Stores and workshops pick mixed orders by hand, from small loose items to heavy boxes. Their staff need a two-tier platform trolley that one person can push from either end along narrow aisles. Small goods must stay aboard on both decks. A heavy box must still slide on from one long side, without being lifted over a fence and without tools.

The trolley runs indoors on level concrete at 5 to 35 °C, several hours a day. It ships knocked down, and the buyer puts it together with ordinary hand tools and can retighten it later. It is a middle-priced product: cost matters, but it must not rattle loose or look makeshift. About 4,000 will be made a year. Processes and suppliers are open.

| Need | Target or limit |
|---|---|
| Load | 150 kg, spread evenly, half on each deck |
| Deck sag under that load | 8 mm at most |
| Push or pull at the grip | 300 N, no lasting bend |
| Overall length and width | 880 x 520 mm at most |
| Grip height | 850 to 1,050 mm |
| Each deck | at least 600 x 400 mm |
| Lower deck above floor | 165 mm at most |
| Clear height between decks | at least 400 mm |
| Guards round each deck | at least 140 mm high |
| Openings in the guards | 60 mm at most, either way |
| Box that slides in at the open side | 500 mm wide |
| Hand force to open that side | 20 N at most |
| Empty mass | 23 kg at most |

---

I start with the loads. Each deck carries 75 kg, or 736 N. With about 22 kg of trolley the wheels share 172 kg. The usual rule counts three wheels of four, so 57 kg each, and I buy castors rated at 70 kg. The other load is the 300 N push, nearly a metre up. It tries to rack the whole structure, and it decides more than the goods do.

The low deck limits the wheel. A 125 mm castor is about 155 mm high. With 18 mm of deck and steel above it the surface would be at 173 mm, over the 165 limit. A 100 mm wheel in a 128 mm castor puts it at 146 mm. Two castors swivel and two are fixed. Four swivels would turn more tightly, but the trolley would drift sideways in a long aisle.

With no brake it could roll or swing away while a heavy box is half aboard, even on a level floor. So a bought floor lock sits between the swivel castors, on a top plate and M8 bolts like theirs. Its pedal reaches 35 mm past the deck, for the toe, and ends 6 mm inside the handles.

**Keeping the clamps and wheels off the plastic**

For the decks I compare folded steel with moulded polypropylene. A 1 mm steel tray of 710 x 455 mm with a 40 mm rim weighs 0.416 m² x 7.85 = 3.3 kg, and still needs its sockets and fixings added. A PP deck with a 3.5 mm skin weighs about 2 kg, and has them moulded in. At 8,000 decks a year one injection mould pays, provided both tiers share it. So both decks are one moulding, and the lower one is then drilled and countersunk for eight M5 screws.

PP creeps, though. Castors bolted straight to it would save two steel bearers of 1.1 kg each, but the bolts would go slack. So the wheels bolt to steel channels, the channels are welded between two 20 x 20 x 1.5 side bars, and the deck only lies on top. The upper deck lies on two more such bars.

Of thirteen cross ribs, eleven rest on the steel and take the goods to it, two of them cut shallow over the channels. The two end ones pass 2.5 mm above the post feet. The bending moment over the whole upper deck is 736 N x 0.404 m / 8 = 37 N·m. I estimate 5 to 6 MPa in the ribs and 2.5 mm of sag when new, growing to nearly 6 mm with creep. The ribs are 2.4 mm thick at the root, thinner than the skin, to limit sink marks on top. The rim has 1° of draft and the ribs 0.5°.

An upper bar carries 368 N over 660 mm. At its screw holes, 100 mm off centre, that is 27.6 N·m on about 440 mm³, or 63 MPa.

**Four corners that can be retightened**

The simple way to join the tiers is a long leg at each corner, cross-bolted to brackets. Half a millimetre of play in a 26 mm deep bracket is 1.1°, or 6 mm at a grip 300 mm above it, and the holes must line up during assembly. I stack the corner instead: lower foot, post, upper foot, handle leg. One M8 tie rod runs down the middle and pulls them together. Tightened to 15 N·m it gives 15 / (0.2 x 0.008) = 9.4 kN. Every face in the clamp is steel, masked from the powder coat. Nothing has to be turned to meet a cross hole, and the buyer can retighten the nut from below.

The posts are 22 x 1.5 mm S235 tube, 479 mm long. The clamp puts 9.4 kN on 97 mm², or 97 MPa. The handles are the same tube, draw bent to R 66, three diameters. They rise straight past the guard, then lean out 24°. A 300 N push gives each leg 150 N x 0.305 m = 46 N·m at its foot, and on 464 mm³ that is 99 MPa. To tip the leg over its collar's edge would take 9.4 kN x 11 mm = 103 N·m. The joint's edge starts to open at about 30 N·m, so a full push makes it gape slightly, but it closes again.

The deck's sockets are 25 mm for the 22 mm tube. Over 330 mm from the centre, PP moves about 0.7 mm for 15 K, and the rest of the 1.5 mm a side is for shrinkage scatter.

The feet and the threaded spigots in the handles are small, solid and needed in tens of thousands, so they are cold headed from C10C. Bars and posts are sawn stock, and the bearers are stamped and folded.

**A side that opens at ankle height**

The guards are welded wire: 6 mm frames with 3.2 mm grid wires on a 50 mm pitch. A back panel in 1 mm sheet would weigh 0.83 kg against about 0.64 kg in wire, and would hide the goods. There are 92 uprights in a trolley, so they are plain cut wire, resistance welded in a jig. Rails and uprights lie in separate layers so that electrodes reach every crossing. The wire is S355, and the panels are coated after welding.

A gate hinged at its foot fails on the lower deck: it is 156 mm high and the deck is 146 mm up, so it would scrape the floor. Hinged at one end it would swing nearly 680 mm into the aisle. So the gate lifts off. Two 5 mm pegs stand 8 mm deep in slots in the deck and hold its foot. At each end a hairpin keeper, welded to the end panel, passes behind the post and out through the gate's mesh. A drop bolt on the gate hangs behind the keeper's nose. It is free after 43 mm of lift and stops at 47 mm, still captive. Lifting further raises the gate out of its slots.

On the 50 mm pitch alone, the end cells of the gates and back panels would be 75 mm wide, 15 mm over the limit. One more upright divides each, 270 mm from the panel's middle. That leaves 55 mm at most, and in the gates 6 mm between the upright and the keeper's nose. The rails already turn outward there and pass 1 mm clear of it, so it is welded to the frame at top and bottom, like the outermost uprights. Goods that bow it outward by that 1 mm press it against the rails.

The back panel has hairpin hooks round its posts, and sheet clips tie it to both end panels. These three panels make one fence, so the buyer handles a fence and a gate for each deck.

**Building it**

Feet, bars, bearers and weld nuts become a chassis, and spigots go into the handles. After coating, the bolts are dropped into the gates and their feet bent, and the clips are closed. Castors and floor lock go on from below, then the lower deck with its screws and bought plugs. The gate is stood in its slots, the fence is slid up to it under the raised bolts, and the posts are lowered through the corners. The upper deck, already screwed to its bars, sits on the posts, followed by its gate and fence. Last come the handles with their tie rods; funnels in the lower feet help the tips home. Washers and nuts go on from below.

**Against the brief**

- Load of 150 kg: to be tested; the sums above stay well under yield.
- Sag: to be tested; the estimate is just under 6 mm with creep, plus about 1 mm in the bars, against 8. It still has to be worked out at 35 °C, where PP is softer.
- Push of 300 N: to be tested. With clamp, goods and push I estimate about 200 MPa in a post, against a yield of 235. That margin is thin: 20 N·m on the nut instead of 15 brings it to about 232, so the posts need a thicker wall.
- Overall: met, 792 x 470 mm against 880 x 520.
- Grip height: met, 949 mm to its centre (850 to 1,050).
- Deck size: met, about 705 x 450 mm flat on top, and 680 x 425 mm inside the guards except at the corners, against 600 x 400.
- Lower deck: met, 146 mm against 165.
- Clear height: met, 459 mm under the deepest ribs, against 400.
- Guard height: met, 156 mm against 140.
- Openings: met, 55 mm at the ends of the back panels and gates, and about 47 mm elsewhere, against 60. Loose goods slimmer than that can fall out; the buyer must say whether bins or a finer mesh are needed. Whether a gate tips out easily past the keepers, with 6 mm beside each nose, has to be tried.
- Box of 500 mm: met on width, with 556 mm between the keepers' noses. A 600 mm crate must be lifted over them. Tipping stays open: on the deck's edge, 22 x 148 / 79 = 41 kg tips the empty trolley, and about 28 kg does if the swivel wheels are turned inward. The buyer must name the heaviest box, and the castors may have to stand wider.
- Opening force: met. A gate weighs about 0.75 kg, so 7 N against 20.
- Empty mass: to be weighed. I estimate 20.5 kg, plus about 1.5 kg for the floor lock and its bolts, so 22.0 kg against 23.
- Knocked down: met. No piece is longer than 713 mm, and a fence is 156 mm high.
- Rattling loose: not shown. Hours of loaded rolling must be tried, and the rod nuts changed for locking ones if they slacken.
- Volume of 4,000 a year: the processes suit it.
- Cost: not costed; quotes for the mould and parts are needed before release.

The trolley is for level floors only, and even there it mustn't be sold without its floor lock. No make of lock is chosen yet; the model shows one raised, as a single solid. A sample must show that a lock with so long a pedal fits, and that it holds while a heavy box is pushed on.

Some other points aren't settled. On a bad floor a diagonal pair of wheels could briefly take 86 kg each, over their rating, so it needs stronger castors or the buyer's word on his floors. A 20 mm sill could bring the frame to about 200 MPa before the clamp's share, so sills need a ramp. Only weight holds the guards down and the bolts shut, and how hard a sliding load may hit a guard is still to be tested. Both need catches if a jolt lifts them.

design.py (build123d, millimetres) builds the pieces and their assembly, and ends with product, the parts list, where each made piece names the folder of its shop programs. Its other words: bodies: what moves as one, the first standing still; joins: how the copies of a body hold; joints: a tree, each at 0 in the pose drawn; stops: copies that meet at the end of a range; rolls: how it runs on the floor; order: each copy with the way it comes from, and how far; show: about six seconds of the product at work; along: threaded on before the wire is fixed; carries: the load of its use; yearly: how many are made in a year; spec: the ratings, loads, sizes and flows of such a product.

FILE: design.py
"""Two-tier platform trolley with wire guards, 150 kg. x runs across the decks, y along them; the gates are at +x."""
from functools import cache
from math import asin, cos, degrees, pi, radians, sin, sqrt, tan

from build123d import *


# Deck; z = 0 is its top
DECK_W, DECK_L, DECK_H, DECK_CORNER, DECK_EDGE = 455, 710, 40, 18, 2
DECK_Z, SHELF_GAP = 146, 465
TIERS = (DECK_Z, DECK_Z + SHELF_GAP + DECK_H)
DRAFT, RIB_DRAFT = 1, 0.5
SKIN, BOSS_WALL, RIB, RIB_ROOT = 3.5, 3, 2.4, 0.8
BELLY_H, BELLY_X, BELLY_Y = 46, 216.5, 168  # the long ribs hang below the rim between the castors
RIB_H, LONG_RIBS, MIDDLE_RIBS, CROSS_RIBS, BAY_RIBS = 38, (30, 88), (120, 180), (0, 50, 100, 165), (-290, 194)
SOCKET_D, SOCKET_H, STEEL_PLAY = 25, 10, 1.5  # room round tubes and frame, for the scatter of its shrinkage
SPRUE_D, SPRUE_AT = 6, (0, CROSS_RIBS[1] / 2)  # its stub stays on the underside, between two ribs
PLUG_D, PLUG_HEAD, PLUG_SUNK = 25, 30, 1
PLUGS = [*((x, y) for x in (-155, 155) for y in (-123, 123)), (0, -254)]
DECK_SCREW, DECK_SCREW_HEAD, DECK_SCREW_AT = 5, 11.2, (14, 38)  # M5 countersunk, two over each castor
BOSS_D, DECK_SCREW_HOLE = 11, 6
SHELF_SCREW_Y, PILOT_D, PILOT_FLOOR = CROSS_RIBS[2], 3.7, 2.5  # 4.8 tapping screws from below

# Castors, with the trade's usual 100 x 85 top plate and 80 x 60 holes for M8
WHEEL_D, TREAD, WHEEL_RIM, HUB, AXLE, TRAIL = 100, 28, 76, 29, 8, 35
CASTOR_H, PLATE_L, PLATE_W, PLATE_T, HOLES_L, HOLES_W, CASTOR_HOLE, RACE_D = 128, 100, 85, 3, 80, 60, 9, 62
FORK_W, FORK_NOSE, AXLE_HEAD = 41, 17, 14
FORK_TOP, FORK_HEEL, CROWN_H, KINGPIN = 9, 42, 16, 12
CASTOR_X, SWIVEL_Y, RIGID_Y = 148, -228, 256
AXLE_Z = WHEEL_D / 2 - CASTOR_H
LOCK_D, LOCK_PAD_D, LOCK_UP, PEDAL_W, PEDAL_REACH, PEDAL_DROP = 44, 56, 22, 40, 162, 48  # floor lock between the swivel castors

# Posts, handles and the steel frame. A tie rod in each post clamps handle, upper bar, post and lower bar, steel on steel
TUBE, POST_X, POST_Y = 22, 202, 330
TUBE_WALL, BAR, BAR_R, BAR_HOLE = 1.5, 20, 2, 6.5
FOOT_H, FOOT_R, PIN_D, PIN_L, ROD_HOLE = 26, 1, 18.5, 10, 9
PIN_LEAD, FUNNEL_D = 0.5, 16.5
COLLAR_H, TAIL_D, TAIL_L, LEAD = 6, 18.7, 12, 1.5  # the handle's spigot
THREAD, THREAD_PITCH, TAP_DRILL, ROD_L = 8, 1.25, 6.8, 560  # M8
TAP_DEPTH, ROD_IN = 17, 15  # the tie rod seats in the tapered turns that the tap's lead leaves in the spigot
BEARER_W, BEARER_T, BEARER_R = 112, 2.5, 2.5
CASTOR_NUT, DECK_NUT = (THREAD, 14, 6.5, 10.5), (DECK_SCREW, 10, 4, 7)  # DIN 929 weld nuts: thread, across flats, height, hole
BAR_L, BEARER_L = 2 * POST_Y - TUBE, 2 * POST_X - BAR
SEAT_H = DECK_Z - CASTOR_H - BEARER_T  # from a deck's top to the steel that its ribs lie on
BAR_Z = [z - SEAT_H - BAR / 2 for z in TIERS]
POST_Z, POST_L = BAR_Z[0] + FOOT_H / 2, BAR_Z[1] - BAR_Z[0] - FOOT_H
HANDLE_TOP, HANDLE_KNEE, HANDLE_LEAN, HANDLE_R = 960, 826, 24, 66
HANDLE_Z = BAR_Z[1] + FOOT_H / 2 + COLLAR_H

# Guard panels: x along the panel, y inward from the frame wire, z up from the bottom wire
FRAME_D, HAIRPIN_D, BOLT_D, PEG_D, STAPLE_D = 6, 5, 5, 5, 2
GRID_D = 3.2
FRAME_R, FRAME_OUT, WIRE_R, WIRE_TIP = 7.5, 6.5, 6, 0.5
GUARD_H, MESH = 150, 50
PLAY, PANEL_PLAY = 0.5, 1.5  # within one panel, and between a welded panel and what it hooks to
SET_DOWN = 0.04
RAILS = (MESH, 2 * MESH, GUARD_H - 9)
UPRIGHT_Y = (FRAME_D + GRID_D) / 2
RAIL_Y = UPRIGHT_Y - GRID_D + SET_DOWN
END_KNEE, SIDE_KNEE, RAIL_LAP = 160, 256, 3  # past the last inner upright a rail turns out, to lap over the frame
TRACK_Y = RAIL_Y - GRID_D + SET_DOWN
HAIRPIN_Y = UPRIGHT_Y + (GRID_D + HAIRPIN_D) / 2
POST_IN = UPRIGHT_Y + (GRID_D + TUBE) / 2  # the outermost uprights bear on the posts
END_UPRIGHTS = [MESH * k for k in range(-4, 5)]
SIDE_LAST = 270  # divides the wide end cell, clear of the rails and, in a gate, of the keeper's nose
SIDE_UPRIGHTS = [2 - POST_Y, -SIDE_LAST, *(MESH * k for k in range(-5, 6)), SIDE_LAST, POST_Y - 2]
UPRIGHT_L = GUARD_H + FRAME_D / 2
KINK_FROM_POST, KINK_H = 29, 15  # V-shaped feet in the bottom wire
BUTT_X, BUTT_GAP = 25, 0.4
HAIRPIN_W, HAIRPIN_TAIL = 24, 6
KEEPER_Z, KEEPER_SLANT, NOSE_L = 76, 50, 22
HOOK_Z, HOOK_SLANT, HOOK_WRAP, HOOK_NOSE = 82, 45, 21, 24
BOLT_X, BOLT_REACH, BOLT_PIN, BOLT_FOOT, BOLT_FOOT_Z = 5 * MESH, 46, 60, 14, 1
BOLT_Y = TRACK_Y - (GRID_D + BOLT_D) / 2 - PLAY
GATE_UPRIGHTS = [x for x in SIDE_UPRIGHTS if abs(x) != BOLT_X]  # behind each bolt a peg takes the upright's place
GATE_GAP, PEG_IN, PEG_SLOT_L, PEG_SLOT_W = 1, 8, 10, 5.8  # the pegs stand in slots of the deck
PEG_Y, PEG_L = (FRAME_D + PEG_D) / 2, (GUARD_H + UPRIGHT_L + FRAME_D) / 2 + PEG_IN
GATE_LIFT = round(KEEPER_Z - (HAIRPIN_W + HAIRPIN_D + GRID_D) / 2 - RAILS[0], 1)  # its lowest rail stops under the keepers
TRACK_Z, TRACK_L = 44, 64  # the short wire that a bolt slides on
STAPLE_R = (BOLT_D + STAPLE_D) / 2 + PLAY  # two staples guide a bolt's long leg and one its short leg
STAPLE_LEG = RAIL_Y + GRID_D / 2 - BOLT_Y
STAPLES = [z + (GRID_D + STAPLE_D) / 2 for z in RAILS[:2]]
GUIDES = [(BOLT_X, STAPLES[0]), (BOLT_X, STAPLES[1]), (BOLT_X + BOLT_REACH, STAPLES[1])]
BOLT_SEAT = WIRE_R - sqrt((WIRE_R - (BOLT_D + STAPLE_D) / 2) ** 2 - (WIRE_R - STAPLE_R) ** 2)  # from a level leg to the staple that its bend meets
BOLT_H = STAPLES[1] + BOLT_SEAT  # it hangs on the upper staples
BOLT_LIFT = round(STAPLES[0] - BOLT_SEAT - BOLT_FOOT_Z, 1)  # its foot stops at the lower one
CLIP_T, CLIP_R, CLIP_H, CLIP_CORNER = 1.5, 2, 34, 3
CLIP_LONG, CLIP_Z, CLIP_OUT = 31, 79, 26
CLIP_W, CLIP_SHORT, CLIP_LIP, LIP_R = 14, 21.5, 9, 5  # the lip's wide bend spares the coat
CLIP_OPEN = CLIP_SHORT + CLIP_LIP - 2 * (LIP_R + CLIP_T) + pi / 2 * (LIP_R + CLIP_T / 2)  # the short leg before its lip is closed
LABEL_L, LABEL_H, LABEL_T, LABEL_CORNER = 104, 45, 1, 2

SIDES = (-1, 1)
POSTS = [(i * POST_X, j * POST_Y) for j in SIDES for i in SIDES]
BEARERS = (SWIVEL_Y, RIGID_Y)
CASTORS = [(i * CASTOR_X, y) for y in BEARERS for i in SIDES]
BEARER_BOLTS = [(s * CASTOR_X + i * HOLES_W / 2, j * HOLES_L / 2) for s in SIDES for j in SIDES for i in SIDES]
BEARER_SCREWS = [(s * (CASTOR_X + j * DECK_SCREW_AT[0]), j * DECK_SCREW_AT[1]) for s in SIDES for j in SIDES]
CASTOR_BOLTS, DECK_SCREWS = ([(x, at + way * y) for at, way in zip(BEARERS, (1, -1)) for x, y in holes] for holes in (BEARER_BOLTS, BEARER_SCREWS))
LOCK_BOLTS = [(i * HOLES_L / 2, j * HOLES_W / 2) for j in SIDES for i in SIDES]  # both bearers are punched alike
CASTOR_BOLTS += [(x, SWIVEL_Y + y) for x, y in LOCK_BOLTS]
SHELF_SCREWS = [(i * POST_X, j * SHELF_SCREW_Y) for j in SIDES for i in SIDES]
PEG_SLOTS = [(POST_X + POST_IN + GATE_GAP - PEG_Y, s * BOLT_X) for s in SIDES]
UP = (Align.CENTER, Align.CENTER, Align.MIN)
DOWN = (Align.CENTER, Align.CENTER, Align.MAX)


def deck_ribs():
    """Each rib as (x, y, size in x, size in y, depth). They run on into the rim; the cross ribs carry the load to the side bars."""
    end, side, middle = (DECK_L - SKIN) / 2, (DECK_W - SKIN) / 2, CROSS_RIBS[-1]
    along = [(x, -end, end, RIB_H) for x in LONG_RIBS] + [(x, -BELLY_Y, BELLY_Y, BELLY_H) for x in (*LONG_RIBS, BELLY_X)]
    along += [(x, -middle, middle, RIB_H) for x in MIDDLE_RIBS] + [(CASTOR_X, -end, -middle, RIB_H), (CASTOR_X, middle, end, RIB_H)]
    across = sorted({*(s * y for y in (*CROSS_RIBS, POST_Y) for s in SIDES), *BEARERS, *BAY_RIBS})
    return [(s * x, (a + b) / 2, RIB, b - a, h) for x, a, b, h in along for s in SIDES] + [(0, y, 2 * side, RIB, RIB_H) for y in across]


def drafted(outline, z, height, angle):
    """A prism that rises (or hangs) from an outline at z and narrows by that angle."""
    with BuildPart() as prism:
        with BuildSketch(Plane.XY.offset(z)):
            add(outline)
        extrude(amount=height)
        sides = [f for f in prism.faces() if abs(f.normal_at().Z) < 0.5]
        draft(sides, Plane((0, 0, z), z_dir=(0, 0, height)), angle)
    return prism.part


def deck_slab():
    slab = drafted(RectangleRounded(DECK_W, DECK_L, DECK_CORNER), -DECK_H, DECK_H, DRAFT)
    return fillet(slab.edges().group_by(Axis.Z)[-1], DECK_EDGE)


def deck_holes():
    """All that the mould sinks into the deck from its top: tube sockets, slots for the gate's pegs and plug seats."""
    socket = drafted(Circle(SOCKET_D / 2), -SOCKET_H, SOCKET_H, -RIB_DRAFT)
    slot = drafted(SlotOverall(PEG_SLOT_L, PEG_SLOT_W, rotation=90), -SOCKET_H, SOCKET_H, -RIB_DRAFT)
    seat = Cylinder(PLUG_HEAD / 2 + PLAY, PLUG_SUNK, align=DOWN) + Cylinder(PLUG_D / 2, SKIN, align=DOWN)
    return [Pos(p) * hole for hole, places in ((socket, POSTS), (slot, PEG_SLOTS), (seat, PLUGS)) for p in places]


def deck_recesses():
    """Where the ribs are cut back for side bars, castor bearers and post feet, and the blind holes of the screw bosses."""
    room = 2 * STEEL_PLAY
    seats = [(Pos(s * POST_X, 0) * Rectangle(BAR + room, 2 * POST_Y), SEAT_H) for s in SIDES]
    seats += [(Pos(0, y) * Rectangle(2 * POST_X, BEARER_W + room), SEAT_H) for y in BEARERS]
    seats += [(Pos(p) * Rectangle(SOCKET_D + 4 * BOSS_WALL, SOCKET_D + 4 * BOSS_WALL), SOCKET_H) for p in POSTS]
    seats += [(Pos(p) * Circle(d / 2), PILOT_FLOOR) for places, d in ((DECK_SCREWS, DECK_SCREW), (SHELF_SCREWS, PILOT_D)) for p in places]
    return [drafted(outline, -depth, -BELLY_H, -RIB_DRAFT) for outline, depth in seats]


@cache
def make_upper_deck():
    """Both decks come from this one mould; its screw bosses are blind."""
    hollow = drafted(RectangleRounded(DECK_W - 2 * SKIN, DECK_L - 2 * SKIN, DECK_CORNER - SKIN), -DECK_H, DECK_H - SKIN, DRAFT)
    under = [(Pos(x, y) * Rectangle(across, along), depth) for x, y, across, along, depth in deck_ribs()]
    under += [(Pos(SPRUE_AT) * Circle(SPRUE_D / 2), BELLY_H), *((Pos(p) * Circle(SOCKET_D / 2 + BOSS_WALL), SOCKET_H) for p in POSTS)]
    under += [(Pos(p) * SlotOverall(PEG_SLOT_L + 2 * BOSS_WALL, PEG_SLOT_W + 2 * BOSS_WALL, rotation=90), SOCKET_H) for p in PEG_SLOTS]
    under += [(Pos(p) * Circle(BOSS_D / 2), depth) for places, depth in ((DECK_SCREWS, SEAT_H - DECK_NUT[2]), (SHELF_SCREWS, SEAT_H)) for p in places]
    slab, holes, recesses = deck_slab(), deck_holes(), deck_recesses()
    with BuildPart() as deck:
        add(slab)
        add(hollow, mode=Mode.SUBTRACT)
        add([drafted(outline, -SKIN, SKIN - depth, RIB_DRAFT) for outline, depth in under])
        add(holes, mode=Mode.SUBTRACT)
        cells = deck.faces().filter_by(Plane.XY).filter_by_position(Axis.Z, -SKIN - 0.1, -SKIN + 0.1)
        bays = [cell.outer_wire().edges() for cell in cells]
        fillet([edge for bay in bays if not bay.filter_by(GeomType.CIRCLE) for edge in bay], RIB_ROOT)  # sharp round the bosses
        for recess in recesses:
            add(recess, mode=Mode.SUBTRACT)
    return deck.part


def make_deck():
    """The lower deck: the same moulding, drilled for the screws that hold it on the castor bearers."""
    moulding = make_upper_deck()
    with BuildPart() as deck:
        add(moulding)
        with Locations(DECK_SCREWS):
            CounterSinkHole(DECK_SCREW_HOLE / 2, DECK_SCREW_HEAD / 2, SEAT_H, counter_sink_angle=90)
    return deck.part


def make_side_bar():
    with BuildPart() as bar:
        with BuildSketch(Plane.XZ):
            RectangleRounded(BAR, BAR, BAR_R)
            RectangleRounded(BAR - 2 * TUBE_WALL, BAR - 2 * TUBE_WALL, BAR_R - TUBE_WALL, mode=Mode.SUBTRACT)
        extrude(amount=BAR_L / 2, both=True)
        with GridLocations(0, 2 * SHELF_SCREW_Y, 1, 2):
            Hole(BAR_HOLE / 2)
    return bar.part


def make_castor_bearer():
    """A channel, open downward; z = 0 is the face that the castors are bolted to."""
    y, web, tip = (BEARER_W - BEARER_T) / 2, BEARER_T / 2, BEARER_T - BAR
    with BuildPart() as bearer:
        with BuildSketch(Plane.YZ):
            with BuildLine():
                FilletPolyline((-y, tip), (-y, web), (y, web), (y, tip), radius=BEARER_R + web)
            trace(line_width=BEARER_T)
        extrude(amount=BEARER_L / 2, both=True)
        fillet(bearer.edges().filter_by(Axis.Y).group_by(Axis.Z)[0], BEARER_T / 2)
        for places, (*_, hole) in ((BEARER_BOLTS + LOCK_BOLTS, CASTOR_NUT), (BEARER_SCREWS, DECK_NUT)):
            with Locations(places):
                Hole(hole / 2)
    return bearer.part


def make_post():
    with BuildPart() as post:
        Cylinder(TUBE / 2, POST_L, align=UP)
        Hole(TUBE / 2 - TUBE_WALL)
    return post.part


def make_post_foot():
    """A square lug, welded to a side bar's end; its pin centres the post, and the funnel in the pin leads the tie rod into the hole."""
    with BuildPart() as foot:
        Cylinder(PIN_D / 2, FOOT_H / 2 + PIN_L, align=UP)
        chamfer(foot.edges().sort_by(Axis.Z)[-1], PIN_LEAD)
        with BuildSketch():
            RectangleRounded(TUBE, TUBE, FOOT_R)
        extrude(amount=FOOT_H / 2, both=True)
        with Locations((0, 0, FOOT_H / 2 + PIN_L)):
            CounterSinkHole(ROD_HOLE / 2, FUNNEL_D / 2, counter_sink_angle=90)
    return foot.part


def make_spigot():
    """A flanged nut that is welded into a handle's leg; its thread ends short of the far face and so stops the tie rod."""
    with BuildPart() as spigot:
        Cylinder(TAIL_D / 2, TAIL_L, align=UP)
        chamfer(spigot.edges().sort_by(Axis.Z)[-1], LEAD)
        Cylinder(TUBE / 2, COLLAR_H, align=DOWN)
        Hole(TAP_DRILL / 2)
        with Locations((0, 0, -COLLAR_H)):
            Cylinder(THREAD / 2, TAP_DEPTH, align=UP, mode=Mode.SUBTRACT)
    return spigot.part


def centre_line(corners, radius=WIRE_R):
    with BuildLine() as line:
        FilletPolyline(corners, radius=radius)
    return line.wire()


def bent(path, d, wall=0, tip=0):
    """Wire or tube along a centre line."""
    with BuildPart() as stock:
        with BuildSketch(Plane(path @ 0, z_dir=path % 0)):
            Circle(d / 2)
            if wall:
                Circle(d / 2 - wall, mode=Mode.SUBTRACT)
        sweep(path=path)
        if tip:
            chamfer(stock.faces().filter_by(GeomType.PLANE).edges(), tip)
    return stock.part


def handle_path():
    knee, top = HANDLE_KNEE - HANDLE_Z, HANDLE_TOP - TUBE / 2 - HANDLE_Z
    leg = [(0, 0), (0, knee), (-(top - knee) * tan(radians(HANDLE_LEAN)), top)]
    return centre_line([(-POST_X, *p) for p in leg] + [(POST_X, *p) for p in leg[::-1]], HANDLE_R)


def make_handle():
    return bent(handle_path(), TUBE, TUBE_WALL)


def frame_path(post):
    """A panel's edge wire, for posts that stand so far from its middle."""
    kink, edge = post - KINK_FROM_POST, post + FRAME_OUT
    half = [(kink - KINK_H, 0, 0), (kink, KINK_H, 0), (kink + KINK_H, 0, 0), (edge, 0, 0), (edge, 0, GUARD_H)]
    points = [(BUTT_X + BUTT_GAP, 0, 0), *half, *((-x, y, z) for x, y, z in half[::-1]), (BUTT_X, 0, 0)]
    return centre_line(points, FRAME_R)


def make_end_frame():
    return bent(frame_path(POST_X), FRAME_D)


def make_side_frame():
    return bent(frame_path(POST_Y), FRAME_D)


def rod(d, length):
    with BuildPart() as wire:
        Cylinder(d / 2, length)
        chamfer(wire.edges().filter_by(GeomType.CIRCLE), WIRE_TIP)
    return wire.part


def make_upright():
    return rod(GRID_D, UPRIGHT_L)


def make_gate_peg():
    return rod(PEG_D, PEG_L)


def make_track():
    return rod(GRID_D, TRACK_L)


def rail_path(post, knee_x):
    """Lies on the inner uprights, and at each end on the outside of the frame wire."""
    knee, frame = Vector(knee_x, RAIL_Y), Vector(post + FRAME_OUT, 0)
    way = (frame - knee).normalized().rotate(Axis.Z, -degrees(asin((UPRIGHT_Y - SET_DOWN) / (frame - knee).length)))
    tip = knee + way * ((frame - knee).dot(way) + RAIL_LAP)
    return centre_line([(-tip.X, tip.Y), (-knee.X, knee.Y), knee, tip])


def make_end_rail():
    return bent(rail_path(POST_X, END_KNEE), GRID_D, tip=WIRE_TIP)


def make_side_rail():
    return bent(rail_path(POST_Y, SIDE_KNEE), GRID_D, tip=WIRE_TIP)


def hairpin_path(plan):
    """Two legs, one above the other, that follow the plan and meet in a half round at its last point."""
    tip, r = Vector(plan[-1]), HAIRPIN_W / 2
    root = tip - (tip - Vector(plan[-2])).normalized() * r
    leg, rise = [*map(Vector, plan[:-1]), root], Vector(0, 0, r)
    with BuildLine() as line:
        FilletPolyline([p - rise for p in leg], radius=WIRE_R)
        ThreePointArc(root - rise, tip, root + rise)
        FilletPolyline([p + rise for p in leg[::-1]], radius=WIRE_R)
    return line.wire()


def round_post(post, slant, y):
    """Where a hairpin leaves the panel at that slant to pass close by the post, and where it has come in as far as y."""
    a = radians(slant)
    x = post - ((TUBE + HAIRPIN_D) / 2 + PANEL_PLAY + (POST_IN - HAIRPIN_Y) * cos(a)) / sin(a)
    return [(x, HAIRPIN_Y), (x + (y - HAIRPIN_Y) / tan(a), y)]


def keeper_path():
    """Passes behind the post and out through the gate; its nose turns square in front of the drop bolt."""
    room = (BOLT_D + HAIRPIN_D) / 2 + PANEL_PLAY
    x = POST_X + POST_IN + GATE_GAP - BOLT_Y + room
    y = POST_Y + POST_IN - BOLT_X - BOLT_REACH - room
    return hairpin_path([(2 * MESH - HAIRPIN_TAIL, HAIRPIN_Y), *round_post(POST_X, KEEPER_SLANT, y), (x, y), (x, y + NOSE_L)])


def hook_path():
    y = POST_IN + HOOK_WRAP
    return hairpin_path([(4 * MESH - HAIRPIN_TAIL, HAIRPIN_Y), *round_post(POST_Y, HOOK_SLANT, y), (POST_Y + HOOK_NOSE, y)])


def make_keeper():
    return bent(keeper_path(), HAIRPIN_D, tip=WIRE_TIP)


def make_hook():
    return bent(hook_path(), HAIRPIN_D, tip=WIRE_TIP)


def bolt_path(footed=True):
    """Its foot is bent once the long leg is through the staples."""
    foot = [(BOLT_FOOT, BOLT_FOOT_Z), (0, BOLT_FOOT_Z)] if footed else [(0, BOLT_FOOT_Z - BOLT_FOOT + (2 - pi / 2) * WIRE_R)]
    points = [*foot, (0, BOLT_H), (BOLT_REACH, BOLT_H), (BOLT_REACH, BOLT_H - BOLT_PIN)]
    return centre_line([(x, 0, z) for x, z in points])


def make_drop_bolt(footed=True):
    return bent(bolt_path(footed), BOLT_D, tip=WIRE_TIP)


def staple_path():
    with BuildLine() as line:
        Line((-STAPLE_R, STAPLE_LEG), (-STAPLE_R, 0))
        ThreePointArc((-STAPLE_R, 0), (0, -STAPLE_R), (STAPLE_R, 0))
        Line((STAPLE_R, 0), (STAPLE_R, STAPLE_LEG))
    return line.wire()


def make_staple():
    return bent(staple_path(), STAPLE_D)

def make_clip(closed=True):
    """A loop of strip: the long leg is welded to an end panel, and the lip is closed round the back panel's frame once both are coated."""
    t = CLIP_T / 2
    short_leg = [(CLIP_SHORT - t, CLIP_W - t), (CLIP_SHORT - t, CLIP_W - CLIP_LIP)] if closed else [(CLIP_OPEN, CLIP_W - t)]
    with BuildPart() as clip:
        with BuildSketch():
            with BuildLine():
                FilletPolyline((CLIP_LONG, t), (t, t), (t, CLIP_W - t), *short_leg, radius=[CLIP_R + t, CLIP_R + t, LIP_R + t][:len(short_leg) + 1])
            trace(line_width=CLIP_T)
        extrude(amount=CLIP_H / 2, both=True)
        tips = clip.faces().filter_by(lambda face: abs(face.area - CLIP_T * CLIP_H) < 0.01)
        fillet(tips.edges().filter_by(Axis.Z, reverse=True), CLIP_CORNER)
    return clip.part


def make_label_plate():
    with BuildPart() as plate:
        with BuildSketch():
            RectangleRounded(LABEL_L, LABEL_H, LABEL_CORNER)
        extrude(amount=LABEL_T)
    return plate.part


# Bought castors: the plate's top is z = 0 and the wheel trails toward -y
def castor_plate():
    with BuildPart() as plate:
        with BuildSketch():
            RectangleRounded(PLATE_W, PLATE_L, 8)
            with GridLocations(HOLES_W, HOLES_L, 2, 2):
                Circle(CASTOR_HOLE / 2, mode=Mode.SUBTRACT)
        extrude(amount=-PLATE_T)
        Cylinder(RACE_D / 2, FORK_TOP, align=DOWN)
    return plate.part

def castor_fork():
    with BuildPart() as fork:
        with BuildSketch(Plane.YZ):
            with Locations((-TRAIL, AXLE_Z), (-TRAIL, -FORK_HEEL)):
                Circle(FORK_NOSE)
            with Locations((0, -FORK_TOP - 7)):
                Rectangle(RACE_D - 10, 10)
            make_hull()
        extrude(amount=FORK_W / 2, both=True)
        with Locations((0, 0, -FORK_TOP)):
            Cylinder(RACE_D / 2, CROWN_H - 4, align=DOWN)
        with Locations((0, 0, -FORK_TOP - CROWN_H)):
            Box(HUB + 0.6, 2 * WHEEL_D, WHEEL_D, align=DOWN, mode=Mode.SUBTRACT)
        with Locations(Location((0, -TRAIL, AXLE_Z), (0, 90, 0))):
            Hole(AXLE / 2)
    return fork.part


def make_swivel_plate():
    with BuildPart() as plate:
        add(castor_plate())
        reach = FORK_TOP + CROWN_H + 0.2
        Cylinder(KINGPIN / 2, reach, align=DOWN)
        with Locations((0, 0, -reach)):
            Cylinder(0.75 * KINGPIN, 1.5, align=DOWN)
    return plate.part


def make_swivel_fork():
    with BuildPart() as fork:
        add(castor_fork())
        Hole(KINGPIN / 2 + 0.1)
    return fork.part


def make_rigid_fork():
    with BuildPart() as fork:
        add(castor_plate())
        add(castor_fork())
    return fork.part


def make_axle():
    with BuildPart() as axle:
        Cylinder(AXLE_HEAD / 2, FORK_W + 3)
        fillet(axle.edges().filter_by(GeomType.CIRCLE), 1.2)
        Cylinder(AXLE_HEAD / 2, FORK_W, mode=Mode.SUBTRACT)
        Cylinder(AXLE / 2, FORK_W)
    return axle.part


def make_wheel_centre():
    with BuildPart() as centre:
        Cylinder(WHEEL_RIM / 2, TREAD - 1)
        with Locations((0, 0, -TREAD / 2), (0, 0, TREAD / 2)):
            Cylinder(WHEEL_RIM / 2 - 4, 10, mode=Mode.SUBTRACT)
        Cylinder(13, HUB)
        Hole(AXLE / 2 + 0.1)
    return centre.part


def make_tyre():
    with BuildPart() as tyre:
        Cylinder(WHEEL_D / 2, TREAD)
        fillet(tyre.edges().filter_by(GeomType.CIRCLE), 10)
        Hole(WHEEL_RIM / 2)
    return tyre.part


def make_floor_lock():
    """Bought, and drawn raised; its plate lies across the trolley and its pedal points to -y."""
    with BuildPart() as lock:
        with BuildSketch():
            RectangleRounded(PLATE_L, PLATE_W, 8)
            with GridLocations(HOLES_L, HOLES_W, 2, 2):
                Circle(CASTOR_HOLE / 2, mode=Mode.SUBTRACT)
        extrude(amount=-PLATE_T)
        Cylinder(LOCK_D / 2, CASTOR_H - LOCK_UP, align=DOWN)
        with Locations((0, 0, LOCK_UP - CASTOR_H)):
            Cylinder(LOCK_PAD_D / 2, 10, align=UP)
        with BuildSketch(Plane.XY.offset(-PEDAL_DROP)):
            with Locations((0, -PEDAL_REACH / 2)):
                RectangleRounded(PEDAL_W, PEDAL_REACH, 8)
        extrude(amount=-PLATE_T)
    return lock.part


# Standard parts
def make_plug():
    with BuildPart() as plug:
        with BuildSketch(Plane.XZ):
            r = PLUG_D / 2
            Polygon((0, 0), (r - 1.3, 0), (r - 1.3, -9.5), (r - 0.5, -9.5), (r + 0.45, -3.8), (r - 0.05, PLUG_SUNK - SKIN), (r - 0.05, 0),
                    (PLUG_HEAD / 2, 0), (PLUG_HEAD / 2, 1.2), (r, 1.5), (0, 1.5), align=None)
        revolve(axis=Axis.Z)
        with Locations((0, 0, -0.8)):
            with PolarLocations(PLUG_D / 2, 6):
                Box(6, 2.3, 10, align=DOWN, mode=Mode.SUBTRACT)
    return plug.part


def hex_bolt(d, length, af, head):
    with BuildPart() as bolt:
        with BuildSketch():
            RegularPolygon(af / 2, 6, major_radius=False)
        extrude(amount=head)
        Cylinder(d / 2, length, align=DOWN)
    return bolt.part


def washer(bore, outside, thick):
    with BuildPart() as ring:
        Cylinder(outside / 2, thick, align=UP)
        Hole(bore / 2)
    return ring.part


def nut(d, af, height, hole=0):
    """With a hole: a weld nut, whose pilot centres it there."""
    with BuildPart() as blank:
        with BuildSketch():
            RegularPolygon(af / 2, 6, major_radius=False)
        extrude(amount=height)
        if hole:
            Cylinder(hole / 2 - 0.05, 0.8, align=DOWN)
        Hole(d / 2)
    return blank.part


def make_deck_screw():
    with BuildPart() as screw:
        Cone(DECK_SCREW / 2, DECK_SCREW_HEAD / 2, (DECK_SCREW_HEAD - DECK_SCREW) / 2, align=DOWN)
        Cylinder(DECK_SCREW / 2, 16, align=DOWN)
        with BuildSketch():
            RegularPolygon(3 / 2, 6, major_radius=False)
        extrude(amount=-2, mode=Mode.SUBTRACT)
    return screw.part


def make_shelf_screw():
    with BuildPart() as screw:
        Cylinder(9.1 / 2, 4, align=UP)
        fillet(screw.edges().sort_by(Axis.Z)[-1], 1.7)
        Cylinder(4.8 / 2, 32, align=DOWN)
        chamfer(screw.edges().sort_by(Axis.Z)[0], 1.9)
    return screw.part


def panel(z, turn, post):
    return Rot(0, 0, turn) * Pos(0, -post - POST_IN, z + FRAME_D / 2)


ENDS = [panel(z, turn, POST_Y) for z in TIERS for turn in (0, 180)]  # near and far, lower tier first
BACKS = [panel(z, 270, POST_X) for z in TIERS]
GATES = [panel(z, 90, POST_X + GATE_GAP) for z in TIERS]
HANDS = (Rot(0, 0, 0), Rot(0, 180, 0))  # a hairpin or clip, and the same turned over for a panel's other end
FLIP, ALONG = Rot(180, 0, 0), Rot(0, 90, 0)
FORKS = [Pos(x, y, CASTOR_H) * Rot(0, 0, 180 * (y > 0)) for x, y in CASTORS]
AXLES = [fork * Pos(0, -TRAIL, AXLE_Z) * ALONG for fork in FORKS]
WASHER_T = 2

if __name__ == "__main__":
    deck, upper_deck, bar, bearer = make_deck(), make_upper_deck(), make_side_bar(), make_castor_bearer()
    post, foot, spigot, handle = make_post(), make_post_foot(), make_spigot(), make_handle()
    end_frame, side_frame, upright, end_rail, side_rail = make_end_frame(), make_side_frame(), make_upright(), make_end_rail(), make_side_rail()
    keeper, hook, clip, label = make_keeper(), make_hook(), make_clip(), make_label_plate()
    drop_bolt, track, staple, peg = make_drop_bolt(), make_track(), make_staple(), make_gate_peg()
    swivel_plate, swivel_fork, rigid_fork, axle, centre, tyre = make_swivel_plate(), make_swivel_fork(), make_rigid_fork(), make_axle(), make_wheel_centre(), make_tyre()
    plug, deck_screw, shelf_screw, tie_rod = make_plug(), make_deck_screw(), make_shelf_screw(), Cylinder(THREAD / 2, ROD_L, align=DOWN)
    castor_nut, deck_nut, rod_nut = nut(*CASTOR_NUT), nut(*DECK_NUT), nut(THREAD, 13, 6.8)
    castor_bolt, spring_washer, floor_lock = hex_bolt(THREAD, 16, 13, 5.3), washer(8.1, 14.8, WASHER_T), make_floor_lock()
    assembly = Compound(children=[
        Pos(0, 0, TIERS[0]) * deck,  # Deck-1
        Pos(0, 0, TIERS[1]) * upper_deck,  # Upper deck-1
        *[Pos(x, y, z - PLUG_SUNK) * plug for z in TIERS for x, y in PLUGS],  # Deck plug
        *[Pos(s * POST_X, 0, z) * bar for z in BAR_Z for s in SIDES],  # Side bar
        *[Pos(x, y, z) * Rot(turn, 0, 0) * foot for z, turn in zip(BAR_Z, (0, 180)) for x, y in POSTS],  # Post foot
        *[Pos(0, y, CASTOR_H) * Rot(0, 0, 180 * (y > 0)) * bearer for y in BEARERS],  # Castor bearer
        *[Pos(x, y, DECK_Z - SEAT_H) * deck_nut for x, y in DECK_SCREWS],  # Deck nut
        *[Pos(x, y, DECK_Z) * deck_screw for x, y in DECK_SCREWS],  # Deck screw
        *[Pos(x, y, BAR_Z[1] - BAR / 2) * FLIP * shelf_screw for x, y in SHELF_SCREWS],  # Shelf screw
        *[Pos(x, y, POST_Z) * post for x, y in POSTS],  # Post
        *[Pos(x, y, HANDLE_Z) * spigot for x, y in POSTS],  # Spigot
        *[Rot(0, 0, turn) * Pos(0, -POST_Y, HANDLE_Z) * handle for turn in (0, 180)],  # Handle
        *[Pos(x, y, HANDLE_Z - COLLAR_H + ROD_IN) * tie_rod for x, y in POSTS],  # Tie rod
        *[Pos(x, y, POST_Z - FOOT_H) * FLIP * spring_washer for x, y in POSTS],  # Spring washer
        *[Pos(x, y, POST_Z - FOOT_H - WASHER_T) * FLIP * rod_nut for x, y in POSTS],  # Rod nut
        *[at * end_frame for at in ENDS],  # End frame
        *[at * side_frame for at in BACKS + GATES],  # Side frame
        *[at * Pos(x, UPRIGHT_Y, GUARD_H / 2) * upright for at in ENDS for x in END_UPRIGHTS],  # Upright
        *[at * Pos(x, UPRIGHT_Y, GUARD_H / 2) * upright for at in BACKS for x in SIDE_UPRIGHTS],  # Upright
        *[at * Pos(x, UPRIGHT_Y, GUARD_H / 2) * upright for at in GATES for x in GATE_UPRIGHTS],  # Upright
        *[at * Pos(s * BOLT_X, PEG_Y, (PEG_L - FRAME_D) / 2 - PEG_IN) * peg for at in GATES for s in SIDES],  # Gate peg
        *[at * Pos(0, 0, z) * end_rail for at in ENDS for z in RAILS],  # End rail
        *[at * Pos(0, 0, z) * side_rail for at in BACKS + GATES for z in RAILS],  # Side rail
        *[at * Pos(0, 0, KEEPER_Z) * hand * keeper for at, hand in zip(ENDS, HANDS * 2)],  # Keeper
        *[at * Pos(0, 0, CLIP_Z) * hand * Pos(-POST_X - FRAME_OUT - CLIP_OUT, FRAME_D / 2) * clip for at, hand in zip(ENDS, HANDS * 2)],  # Corner clip
        *[at * Pos(0, FRAME_D / 2, 1.5 * MESH) * Rot(90, 0, 0) * label for at in ENDS[1::2]],  # Label plate
        *[at * Pos(0, 0, HOOK_Z) * hand * hook for at in BACKS for hand in HANDS],  # Post hook
        *[at * Pos(s * BOLT_X, TRACK_Y, TRACK_Z + TRACK_L / 2) * track for at in GATES for s in SIDES],  # Bolt track
        *[at * Pos(s * x, BOLT_Y, z) * staple for at in GATES for s in SIDES for x, z in GUIDES],  # Staple
        *[at * Pos(s * BOLT_X, BOLT_Y) * Rot(0, 0, 90 - 90 * s) * drop_bolt for at in GATES for s in SIDES],  # Drop bolt
        *[at * swivel_plate for at in FORKS[:2]],  # Swivel plate
        *[at * swivel_fork for at in FORKS[:2]],  # Swivel fork
        *[at * rigid_fork for at in FORKS[2:]],  # Rigid fork
        Pos(0, SWIVEL_Y, CASTOR_H) * floor_lock,  # Floor lock-1
        *[at * axle for at in AXLES[:2]],  # Swivel axle
        *[at * axle for at in AXLES[2:]],  # Rigid axle
        *[at * centre for at in AXLES[:2]],  # Swivel wheel
        *[at * centre for at in AXLES[2:]],  # Rigid wheel
        *[at * tyre for at in AXLES[:2]],  # Swivel tyre
        *[at * tyre for at in AXLES[2:]],  # Rigid tyre
        *[Pos(x, y, DECK_Z - SEAT_H) * castor_nut for x, y in CASTOR_BOLTS],  # Castor nut
        *[Pos(x, y, CASTOR_H - PLATE_T) * FLIP * spring_washer for x, y in CASTOR_BOLTS],  # Castor washer
        *[Pos(x, y, CASTOR_H - PLATE_T - WASHER_T) * FLIP * castor_bolt for x, y in CASTOR_BOLTS],  # Castor bolt
    ])


def copies(name, count, lot=0, skip=0):
    """The names of one lot of so many copies."""
    return [f"{name}-{skip + lot * count + k + 1}" for k in range(count)]


def put(names, way, travel=60):
    return {"put": names, "from": list(way), "travel": travel}


def fit(groups, way, travel=60):
    """Each group is built aside and then put in."""
    return [step for group in groups for step in (group, put(["@" + group["group"]], way, travel))]


def weldment(name, inward, frame, uprights, rails, outer=1):
    """A panel's cross-wire resistance welds, and its steps in the welding jig. The outer uprights at each end are welded only to the frame."""
    joins = [[a, *frame, "weld"] for a in uprights + rails] + [[a, b, "weld"] for a in uprights[outer:-outer] for b in rails]
    return joins, {"group": name, "steps": [{"put": frame}, put(uprights, inward), put(rails, -inward)]}


ABOVE, BELOW, GATE_OUT = Vector(0, 0, 1), Vector(0, 0, -1), Vector(1, 0, 0)
joins, joints, stops, bodies, guards = [], [], [], {"frame": ["Deck-1"]}, []
N_END, N_SIDE, N_GATE = len(END_UPRIGHTS), len(SIDE_UPRIGHTS), len(GATE_UPRIGHTS)
DECKS = ("Deck-1", "Upper deck-1")
for t, tier in enumerate(("lower", "upper")):
    deck_name, back_frame = DECKS[t], f"Side frame-{t + 1}"
    uprights, hooks = copies("Upright", N_SIDE, t, 4 * N_END), copies("Post hook", 2, t)
    welds, back = weldment(f"{tier} back", GATE_OUT, [back_frame], uprights, copies("Side rail", 3, t), 2)
    back["steps"].append(put(hooks, GATE_OUT))
    joins += welds + [[h, u, "weld"] for h, pair in zip(hooks, (uprights[-4:-1], uprights[1:4])) for u in pair] + [[back_frame, deck_name, "rests"]]
    steps = [back, {"put": [f"@{tier} back"]}]
    for e, (end, s) in enumerate((("near", 1), ("far", -1))):
        n, inward = 2 * t + e + 1, Vector(0, s, 0)
        uprights = copies("Upright", N_END, n - 1)
        welds, group = weldment(f"{tier} {end} end", inward, [f"End frame-{n}"], uprights, copies("End rail", 3, n - 1))
        group["steps"].append(put([f"Keeper-{n}"], inward))
        joins += welds + [[f"Keeper-{n}", u, "weld"] for u in uprights[::s][-3:-1]]
        joins += [[f"Corner clip-{n}", f"End frame-{n}", "weld"], [f"Corner clip-{n}", back_frame, "linked"]]
        joins += [[f"End frame-{n}", deck_name, "rests"]]  # the posts keep the fence in place; only its weight keeps it down
        if end == "far":
            group["steps"].append(put([f"Label plate-{t + 1}"], -inward))
            joins += [[f"Label plate-{t + 1}", u, "weld"] for u in uprights[3:6]]
        steps += [group, put([f"@{tier} {end} end"], -inward, 100), put([f"Corner clip-{n}"], -GATE_OUT)]

    gate, frame, rails = f"{tier} gate", copies("Side frame", 1, t + 2), copies("Side rail", 3, t + 2)
    uprights = copies("Upright", N_GATE, t, 4 * N_END + 2 * N_SIDE)
    uprights = [*uprights[:2], *copies("Gate peg", 2, t), *uprights[2:]]
    tracks, staples, bolts = copies("Bolt track", 2, t), copies("Staple", 6, t), copies("Drop bolt", 2, t)
    welds, group = weldment(gate, -GATE_OUT, frame, uprights, rails, 2)
    group["steps"] += [put(tracks, GATE_OUT), put(staples, GATE_OUT), put(bolts, ABOVE, 170)]
    # The gate is stood in the deck's slots and the fence is slid up to it under the raised bolts; the tubes then go down through the corners
    hook_in = {**put([f"@{tier} fence"], -GATE_OUT), "aside": {bolt: [0, 0, BOLT_LIFT - 1] for bolt in bolts}}
    guards.append([*fit([group], ABOVE), {"group": f"{tier} fence", "steps": steps}, hook_in])
    joins += welds + [[a, b, "weld"] for a in tracks for b in rails[:2]] + [[a, rails[k], "weld"] for a, k in zip(staples, (0, 1, 1) * 2)]

    # Taken by its two bolts, the gate unlatches, rises out of the deck's slots and is tipped out past the keepers
    latches, at = [f"{tier} near bolt", f"{tier} far bolt"], list(GATES[t].position)
    bodies[gate] = frame + uprights + rails + tracks + staples
    joints.append({"name": gate, "type": "turn-slide", "on": "frame", "moves": gate, "at": at, "axis": [0, 0, 1], "about": [0, 1, 0],
                   "range": {"slide": [0, GATE_LIFT], "turn": [0, 90]}, "comes_out": True, "holds_by": "hand",
                   "after": {**dict.fromkeys(latches, BOLT_LIFT), f"{gate}.slide": PEG_IN + 1}})
    for latch, bolt, guides, s in zip(latches, bolts, (staples[:2], staples[3:5]), SIDES):
        bodies[latch] = [bolt]
        joints.append({"name": latch, "type": "slide", "on": gate, "moves": latch, "at": [at[0] - BOLT_Y, s * BOLT_X, TIERS[t] + 1.5 * MESH],
                       "axis": [0, 0, 1], "range": [0, BOLT_LIFT], "holds_by": "hand"})
        stops += [{"joint": latch, "at": end, "between": [bolt, staple]} for end, staple in zip((BOLT_LIFT, 0), guides)]

castor_steps, wheels = [], []
for k, (x, y) in enumerate(CASTORS):
    kind, n = ("Swivel", "Rigid")[k // 2], k % 2 + 1
    wheel, swivel = f"{kind.lower()} wheel {n}", f"swivel {n}"
    fork, bodies[wheel] = [f"{kind} fork-{n}", f"{kind} axle-{n}"], [f"{kind} wheel-{n}", f"{kind} tyre-{n}"]
    if kind == "Swivel":
        bodies[swivel], fork = fork, [f"Swivel plate-{n}", *fork]
        joints.append({"name": swivel, "type": "hinge", "on": "frame", "moves": swivel, "at": [x, y, CASTOR_H], "axis": [0, 0, 1]})
    joints.append({"name": wheel, "type": "hinge", "on": swivel if kind == "Swivel" else "frame", "moves": wheel, "at": list(AXLES[k].position), "axis": [1, 0, 0]})
    castor_steps.append(put(fork + bodies[wheel], BELOW))
    wheels.append([wheel, f"{kind} tyre-{n}"])

# MIG: a foot on each end of a side bar, and the castor bearers between the lower two. TIG, dressed flush: the spigots. The nuts are projection welded
bars, bearers, handles = [], [], []
for n, foot in enumerate((1, 2, 5, 6), 1):
    feet = [f"Post foot-{foot}", f"Post foot-{foot + 2}"]
    bars.append({"group": f"bar {n}", "steps": [{"put": [f"Side bar-{n}"]}, put(feet[:1], (0, -1, 0)), put(feet[1:], (0, 1, 0))]})
    joins += [[name, f"Side bar-{n}", "weld"] for name in feet]
for k in range(2):
    bearer, nuts = f"Castor bearer-{k + 1}", copies("Castor nut", 8, k) + copies("Castor nut", 4 * (1 - k), skip=16) + copies("Deck nut", 4, k)
    bearers.append({"group": f"bearer {k + 1}", "steps": [{"put": [bearer]}, put(nuts, ABOVE)]})
    joins += [[name, bearer, "weld"] for name in nuts + copies("Side bar", 2)]
    handles.append({"group": f"handle {k + 1}", "steps": [{"put": [f"Handle-{k + 1}"]}, put(copies("Spigot", 2, k), BELOW), put(copies("Tie rod", 2, k), BELOW)]})
    joins += [[name, f"Handle-{k + 1}", "weld"] for name in copies("Spigot", 2, k)]
    joins += [[name, DECKS[k], "snap"] for name in copies("Deck plug", len(PLUGS), k)]
chassis = {"group": "chassis", "steps": [bars[0], {"put": ["@bar 1"]}, *fit(bearers + bars[1:2], GATE_OUT)]}
shelf = {"group": "shelf", "steps": [{"put": [DECKS[1]]}, put(copies("Deck plug", len(PLUGS), 1), ABOVE), *fit(bars[2:], BELOW), put(copies("Shelf screw", 4), BELOW)]}

COAT = "#b9aaa5 paint"
WIRE = "structural steel S355"
SPRING_WASHER = {"bought": "spring lock washer M8, DIN 127 B, 8.1 x 14.8 x 2", "material": "zinc steel", "finish": "zinc steel", "grams": 1.6}
SWIVEL = "swivel castor, top plate 100 x 85, 100 x 28 rubber, nylon fork, 70 kg"
RIGID = "fixed castor, top plate 100 x 85, 100 x 28 rubber, nylon fork, 70 kg"


def made(name, material="mild steel S235", finish=COAT, **more):
    return {name: {"folder": name.lower().replace(" ", "_"), "material": material, "finish": finish, **more}}


def weld_nut(d, pitch, height, grams):
    return {"bought": f"hexagon weld nut M{d}, DIN 929, unplated", "material": "mild steel S235", "finish": COAT, "grams": grams,
            "threads": [{"male": False, "d": d, "pitch": pitch, "from": [0, 0, height], "to": [0, 0, -0.8]}]}


product = {
    "name": "Two-tier platform trolley with wire guards",
    "yearly": 4000,

    "pieces": {
        **made("Deck", "PP", "#5fa3dc plastic"), **made("Upper deck", "PP", "#5fa3dc plastic"),
        **made("Side bar"), **made("Castor bearer"), **made("Post"), **made("Handle"), **made("Post foot", "cold-heading steel C10C"),
        **made("Spigot", "cold-heading steel C10C", threads=[{"male": False, "d": THREAD, "pitch": THREAD_PITCH, "from": [0, 0, -COLLAR_H], "to": [0, 0, TAP_DEPTH - COLLAR_H]}]),
        **made("End frame", WIRE), **made("Side frame", WIRE), **made("Upright", WIRE), **made("End rail", WIRE), **made("Side rail", WIRE),
        **made("Keeper", WIRE), **made("Post hook", WIRE), **made("Gate peg", WIRE), **made("Bolt track", WIRE), **made("Staple", WIRE),
        **made("Drop bolt", WIRE, "zinc steel", set=True),  # plated, not painted, and fitted to the coated gate so that it slides
        **made("Corner clip", "steel DC01", set=True),
        **made("Label plate", "steel DC01"),
        "Deck plug": {"bought": "hole plug 25 mm, flat head 30, panel 0.8 to 3.2", "material": "pa66", "finish": "black plastic", "grams": 2},
        "Tie rod": {"bought": f"ROD M{THREAD}x{ROD_L}"},  # class 8.8; its nut is tightened to 15 Nm, about 9.5 kN
        "Rod nut": {"bought": "ISO4032 M8"},
        "Spring washer": SPRING_WASHER,
        "Deck screw": {"bought": "ISO10642 M5x16", "finish": "zinc steel"},
        "Deck nut": weld_nut(DECK_SCREW, 0.8, DECK_NUT[2], 2),
        "Shelf screw": {"bought": "TAPPING 4.8x32"},
        "Castor bolt": {"bought": "ISO4017 M8x16"},
        "Castor washer": SPRING_WASHER,
        "Castor nut": weld_nut(THREAD, THREAD_PITCH, CASTOR_NUT[2], 6),
        "Swivel plate": {"bought": SWIVEL, "material": "zinc steel", "finish": "zinc steel", "grams": 290},
        "Swivel fork": {"bought": SWIVEL, "material": "PA6-GF30", "finish": "#2b2a78 plastic", "grams": 130},
        "Rigid fork": {"bought": RIGID, "material": "PA6-GF30", "finish": "#2b2a78 plastic", "grams": 190},
        "Floor lock": {"bought": "floor lock for castors 128 high, top plate 100 x 85, long pedal", "material": "zinc steel", "finish": "zinc steel", "grams": 1400},
        **{f"{kind} {part}": {"bought": unit, "material": material, "finish": finish, "grams": grams}
           for kind, unit in (("Swivel", SWIVEL), ("Rigid", RIGID))
           for part, material, finish, grams in (("axle", "zinc steel", "zinc steel", 20), ("wheel", "PP", "black plastic", 110), ("tyre", "rubber", "#c9c9cd rubber", 100))},
    },
    "bodies": bodies,
    "joins": joins,
    "joints": joints,
    "stops": stops,
    "rolls": {"along": [0, 1, 0], "wheels": wheels},
    "carries": [{"on": [name], "newtons": 736} for name in DECKS],  # 150 kg, evenly spread
    "order": [
        chassis, {"put": ["@chassis"]},
        *castor_steps, put(["Floor lock-1"], BELOW), put(copies("Castor washer", 20), BELOW, 130), put(copies("Castor bolt", 20), BELOW, 130),
        put([DECKS[0]], ABOVE), put(copies("Deck plug", len(PLUGS)) + copies("Deck screw", 8), ABOVE),
        *guards[0], put(copies("Post", 4), ABOVE, GUARD_H + DECK_H),
        *fit([shelf], ABOVE), *guards[1], *fit(handles, ABOVE, ROD_L + GUARD_H + 20),
        put(copies("Spring washer", 4), BELOW, 120), put(copies("Rod nut", 4), BELOW, 120),
    ],
    "show": [
        {"move": {"roll": 300}, "seconds": 1.3},
        {"move": {"upper near bolt": BOLT_LIFT, "upper far bolt": BOLT_LIFT}, "seconds": 0.6},
        {"move": {"upper gate.slide": PEG_IN + 1}, "seconds": 0.3},
        {"move": {"upper gate.turn": 70}, "seconds": 0.8},
        {"move": {"upper gate.turn": 0}, "seconds": 0.8},
        {"move": {"upper gate.slide": 0}, "seconds": 0.3},
        {"move": {"upper near bolt": 0, "upper far bolt": 0}, "seconds": 0.4},
        {"move": {"swivel 1": 180, "swivel 2": 180}, "seconds": 0.8},
        {"move": {"roll": 0}, "seconds": 1.2},
    ],
    "spec": {"size": [795, 485, 995], "grams": 22000, "loads": [{"on": "Handle-1", "newtons": 300, "way": [0, 1, 0]}]},
}
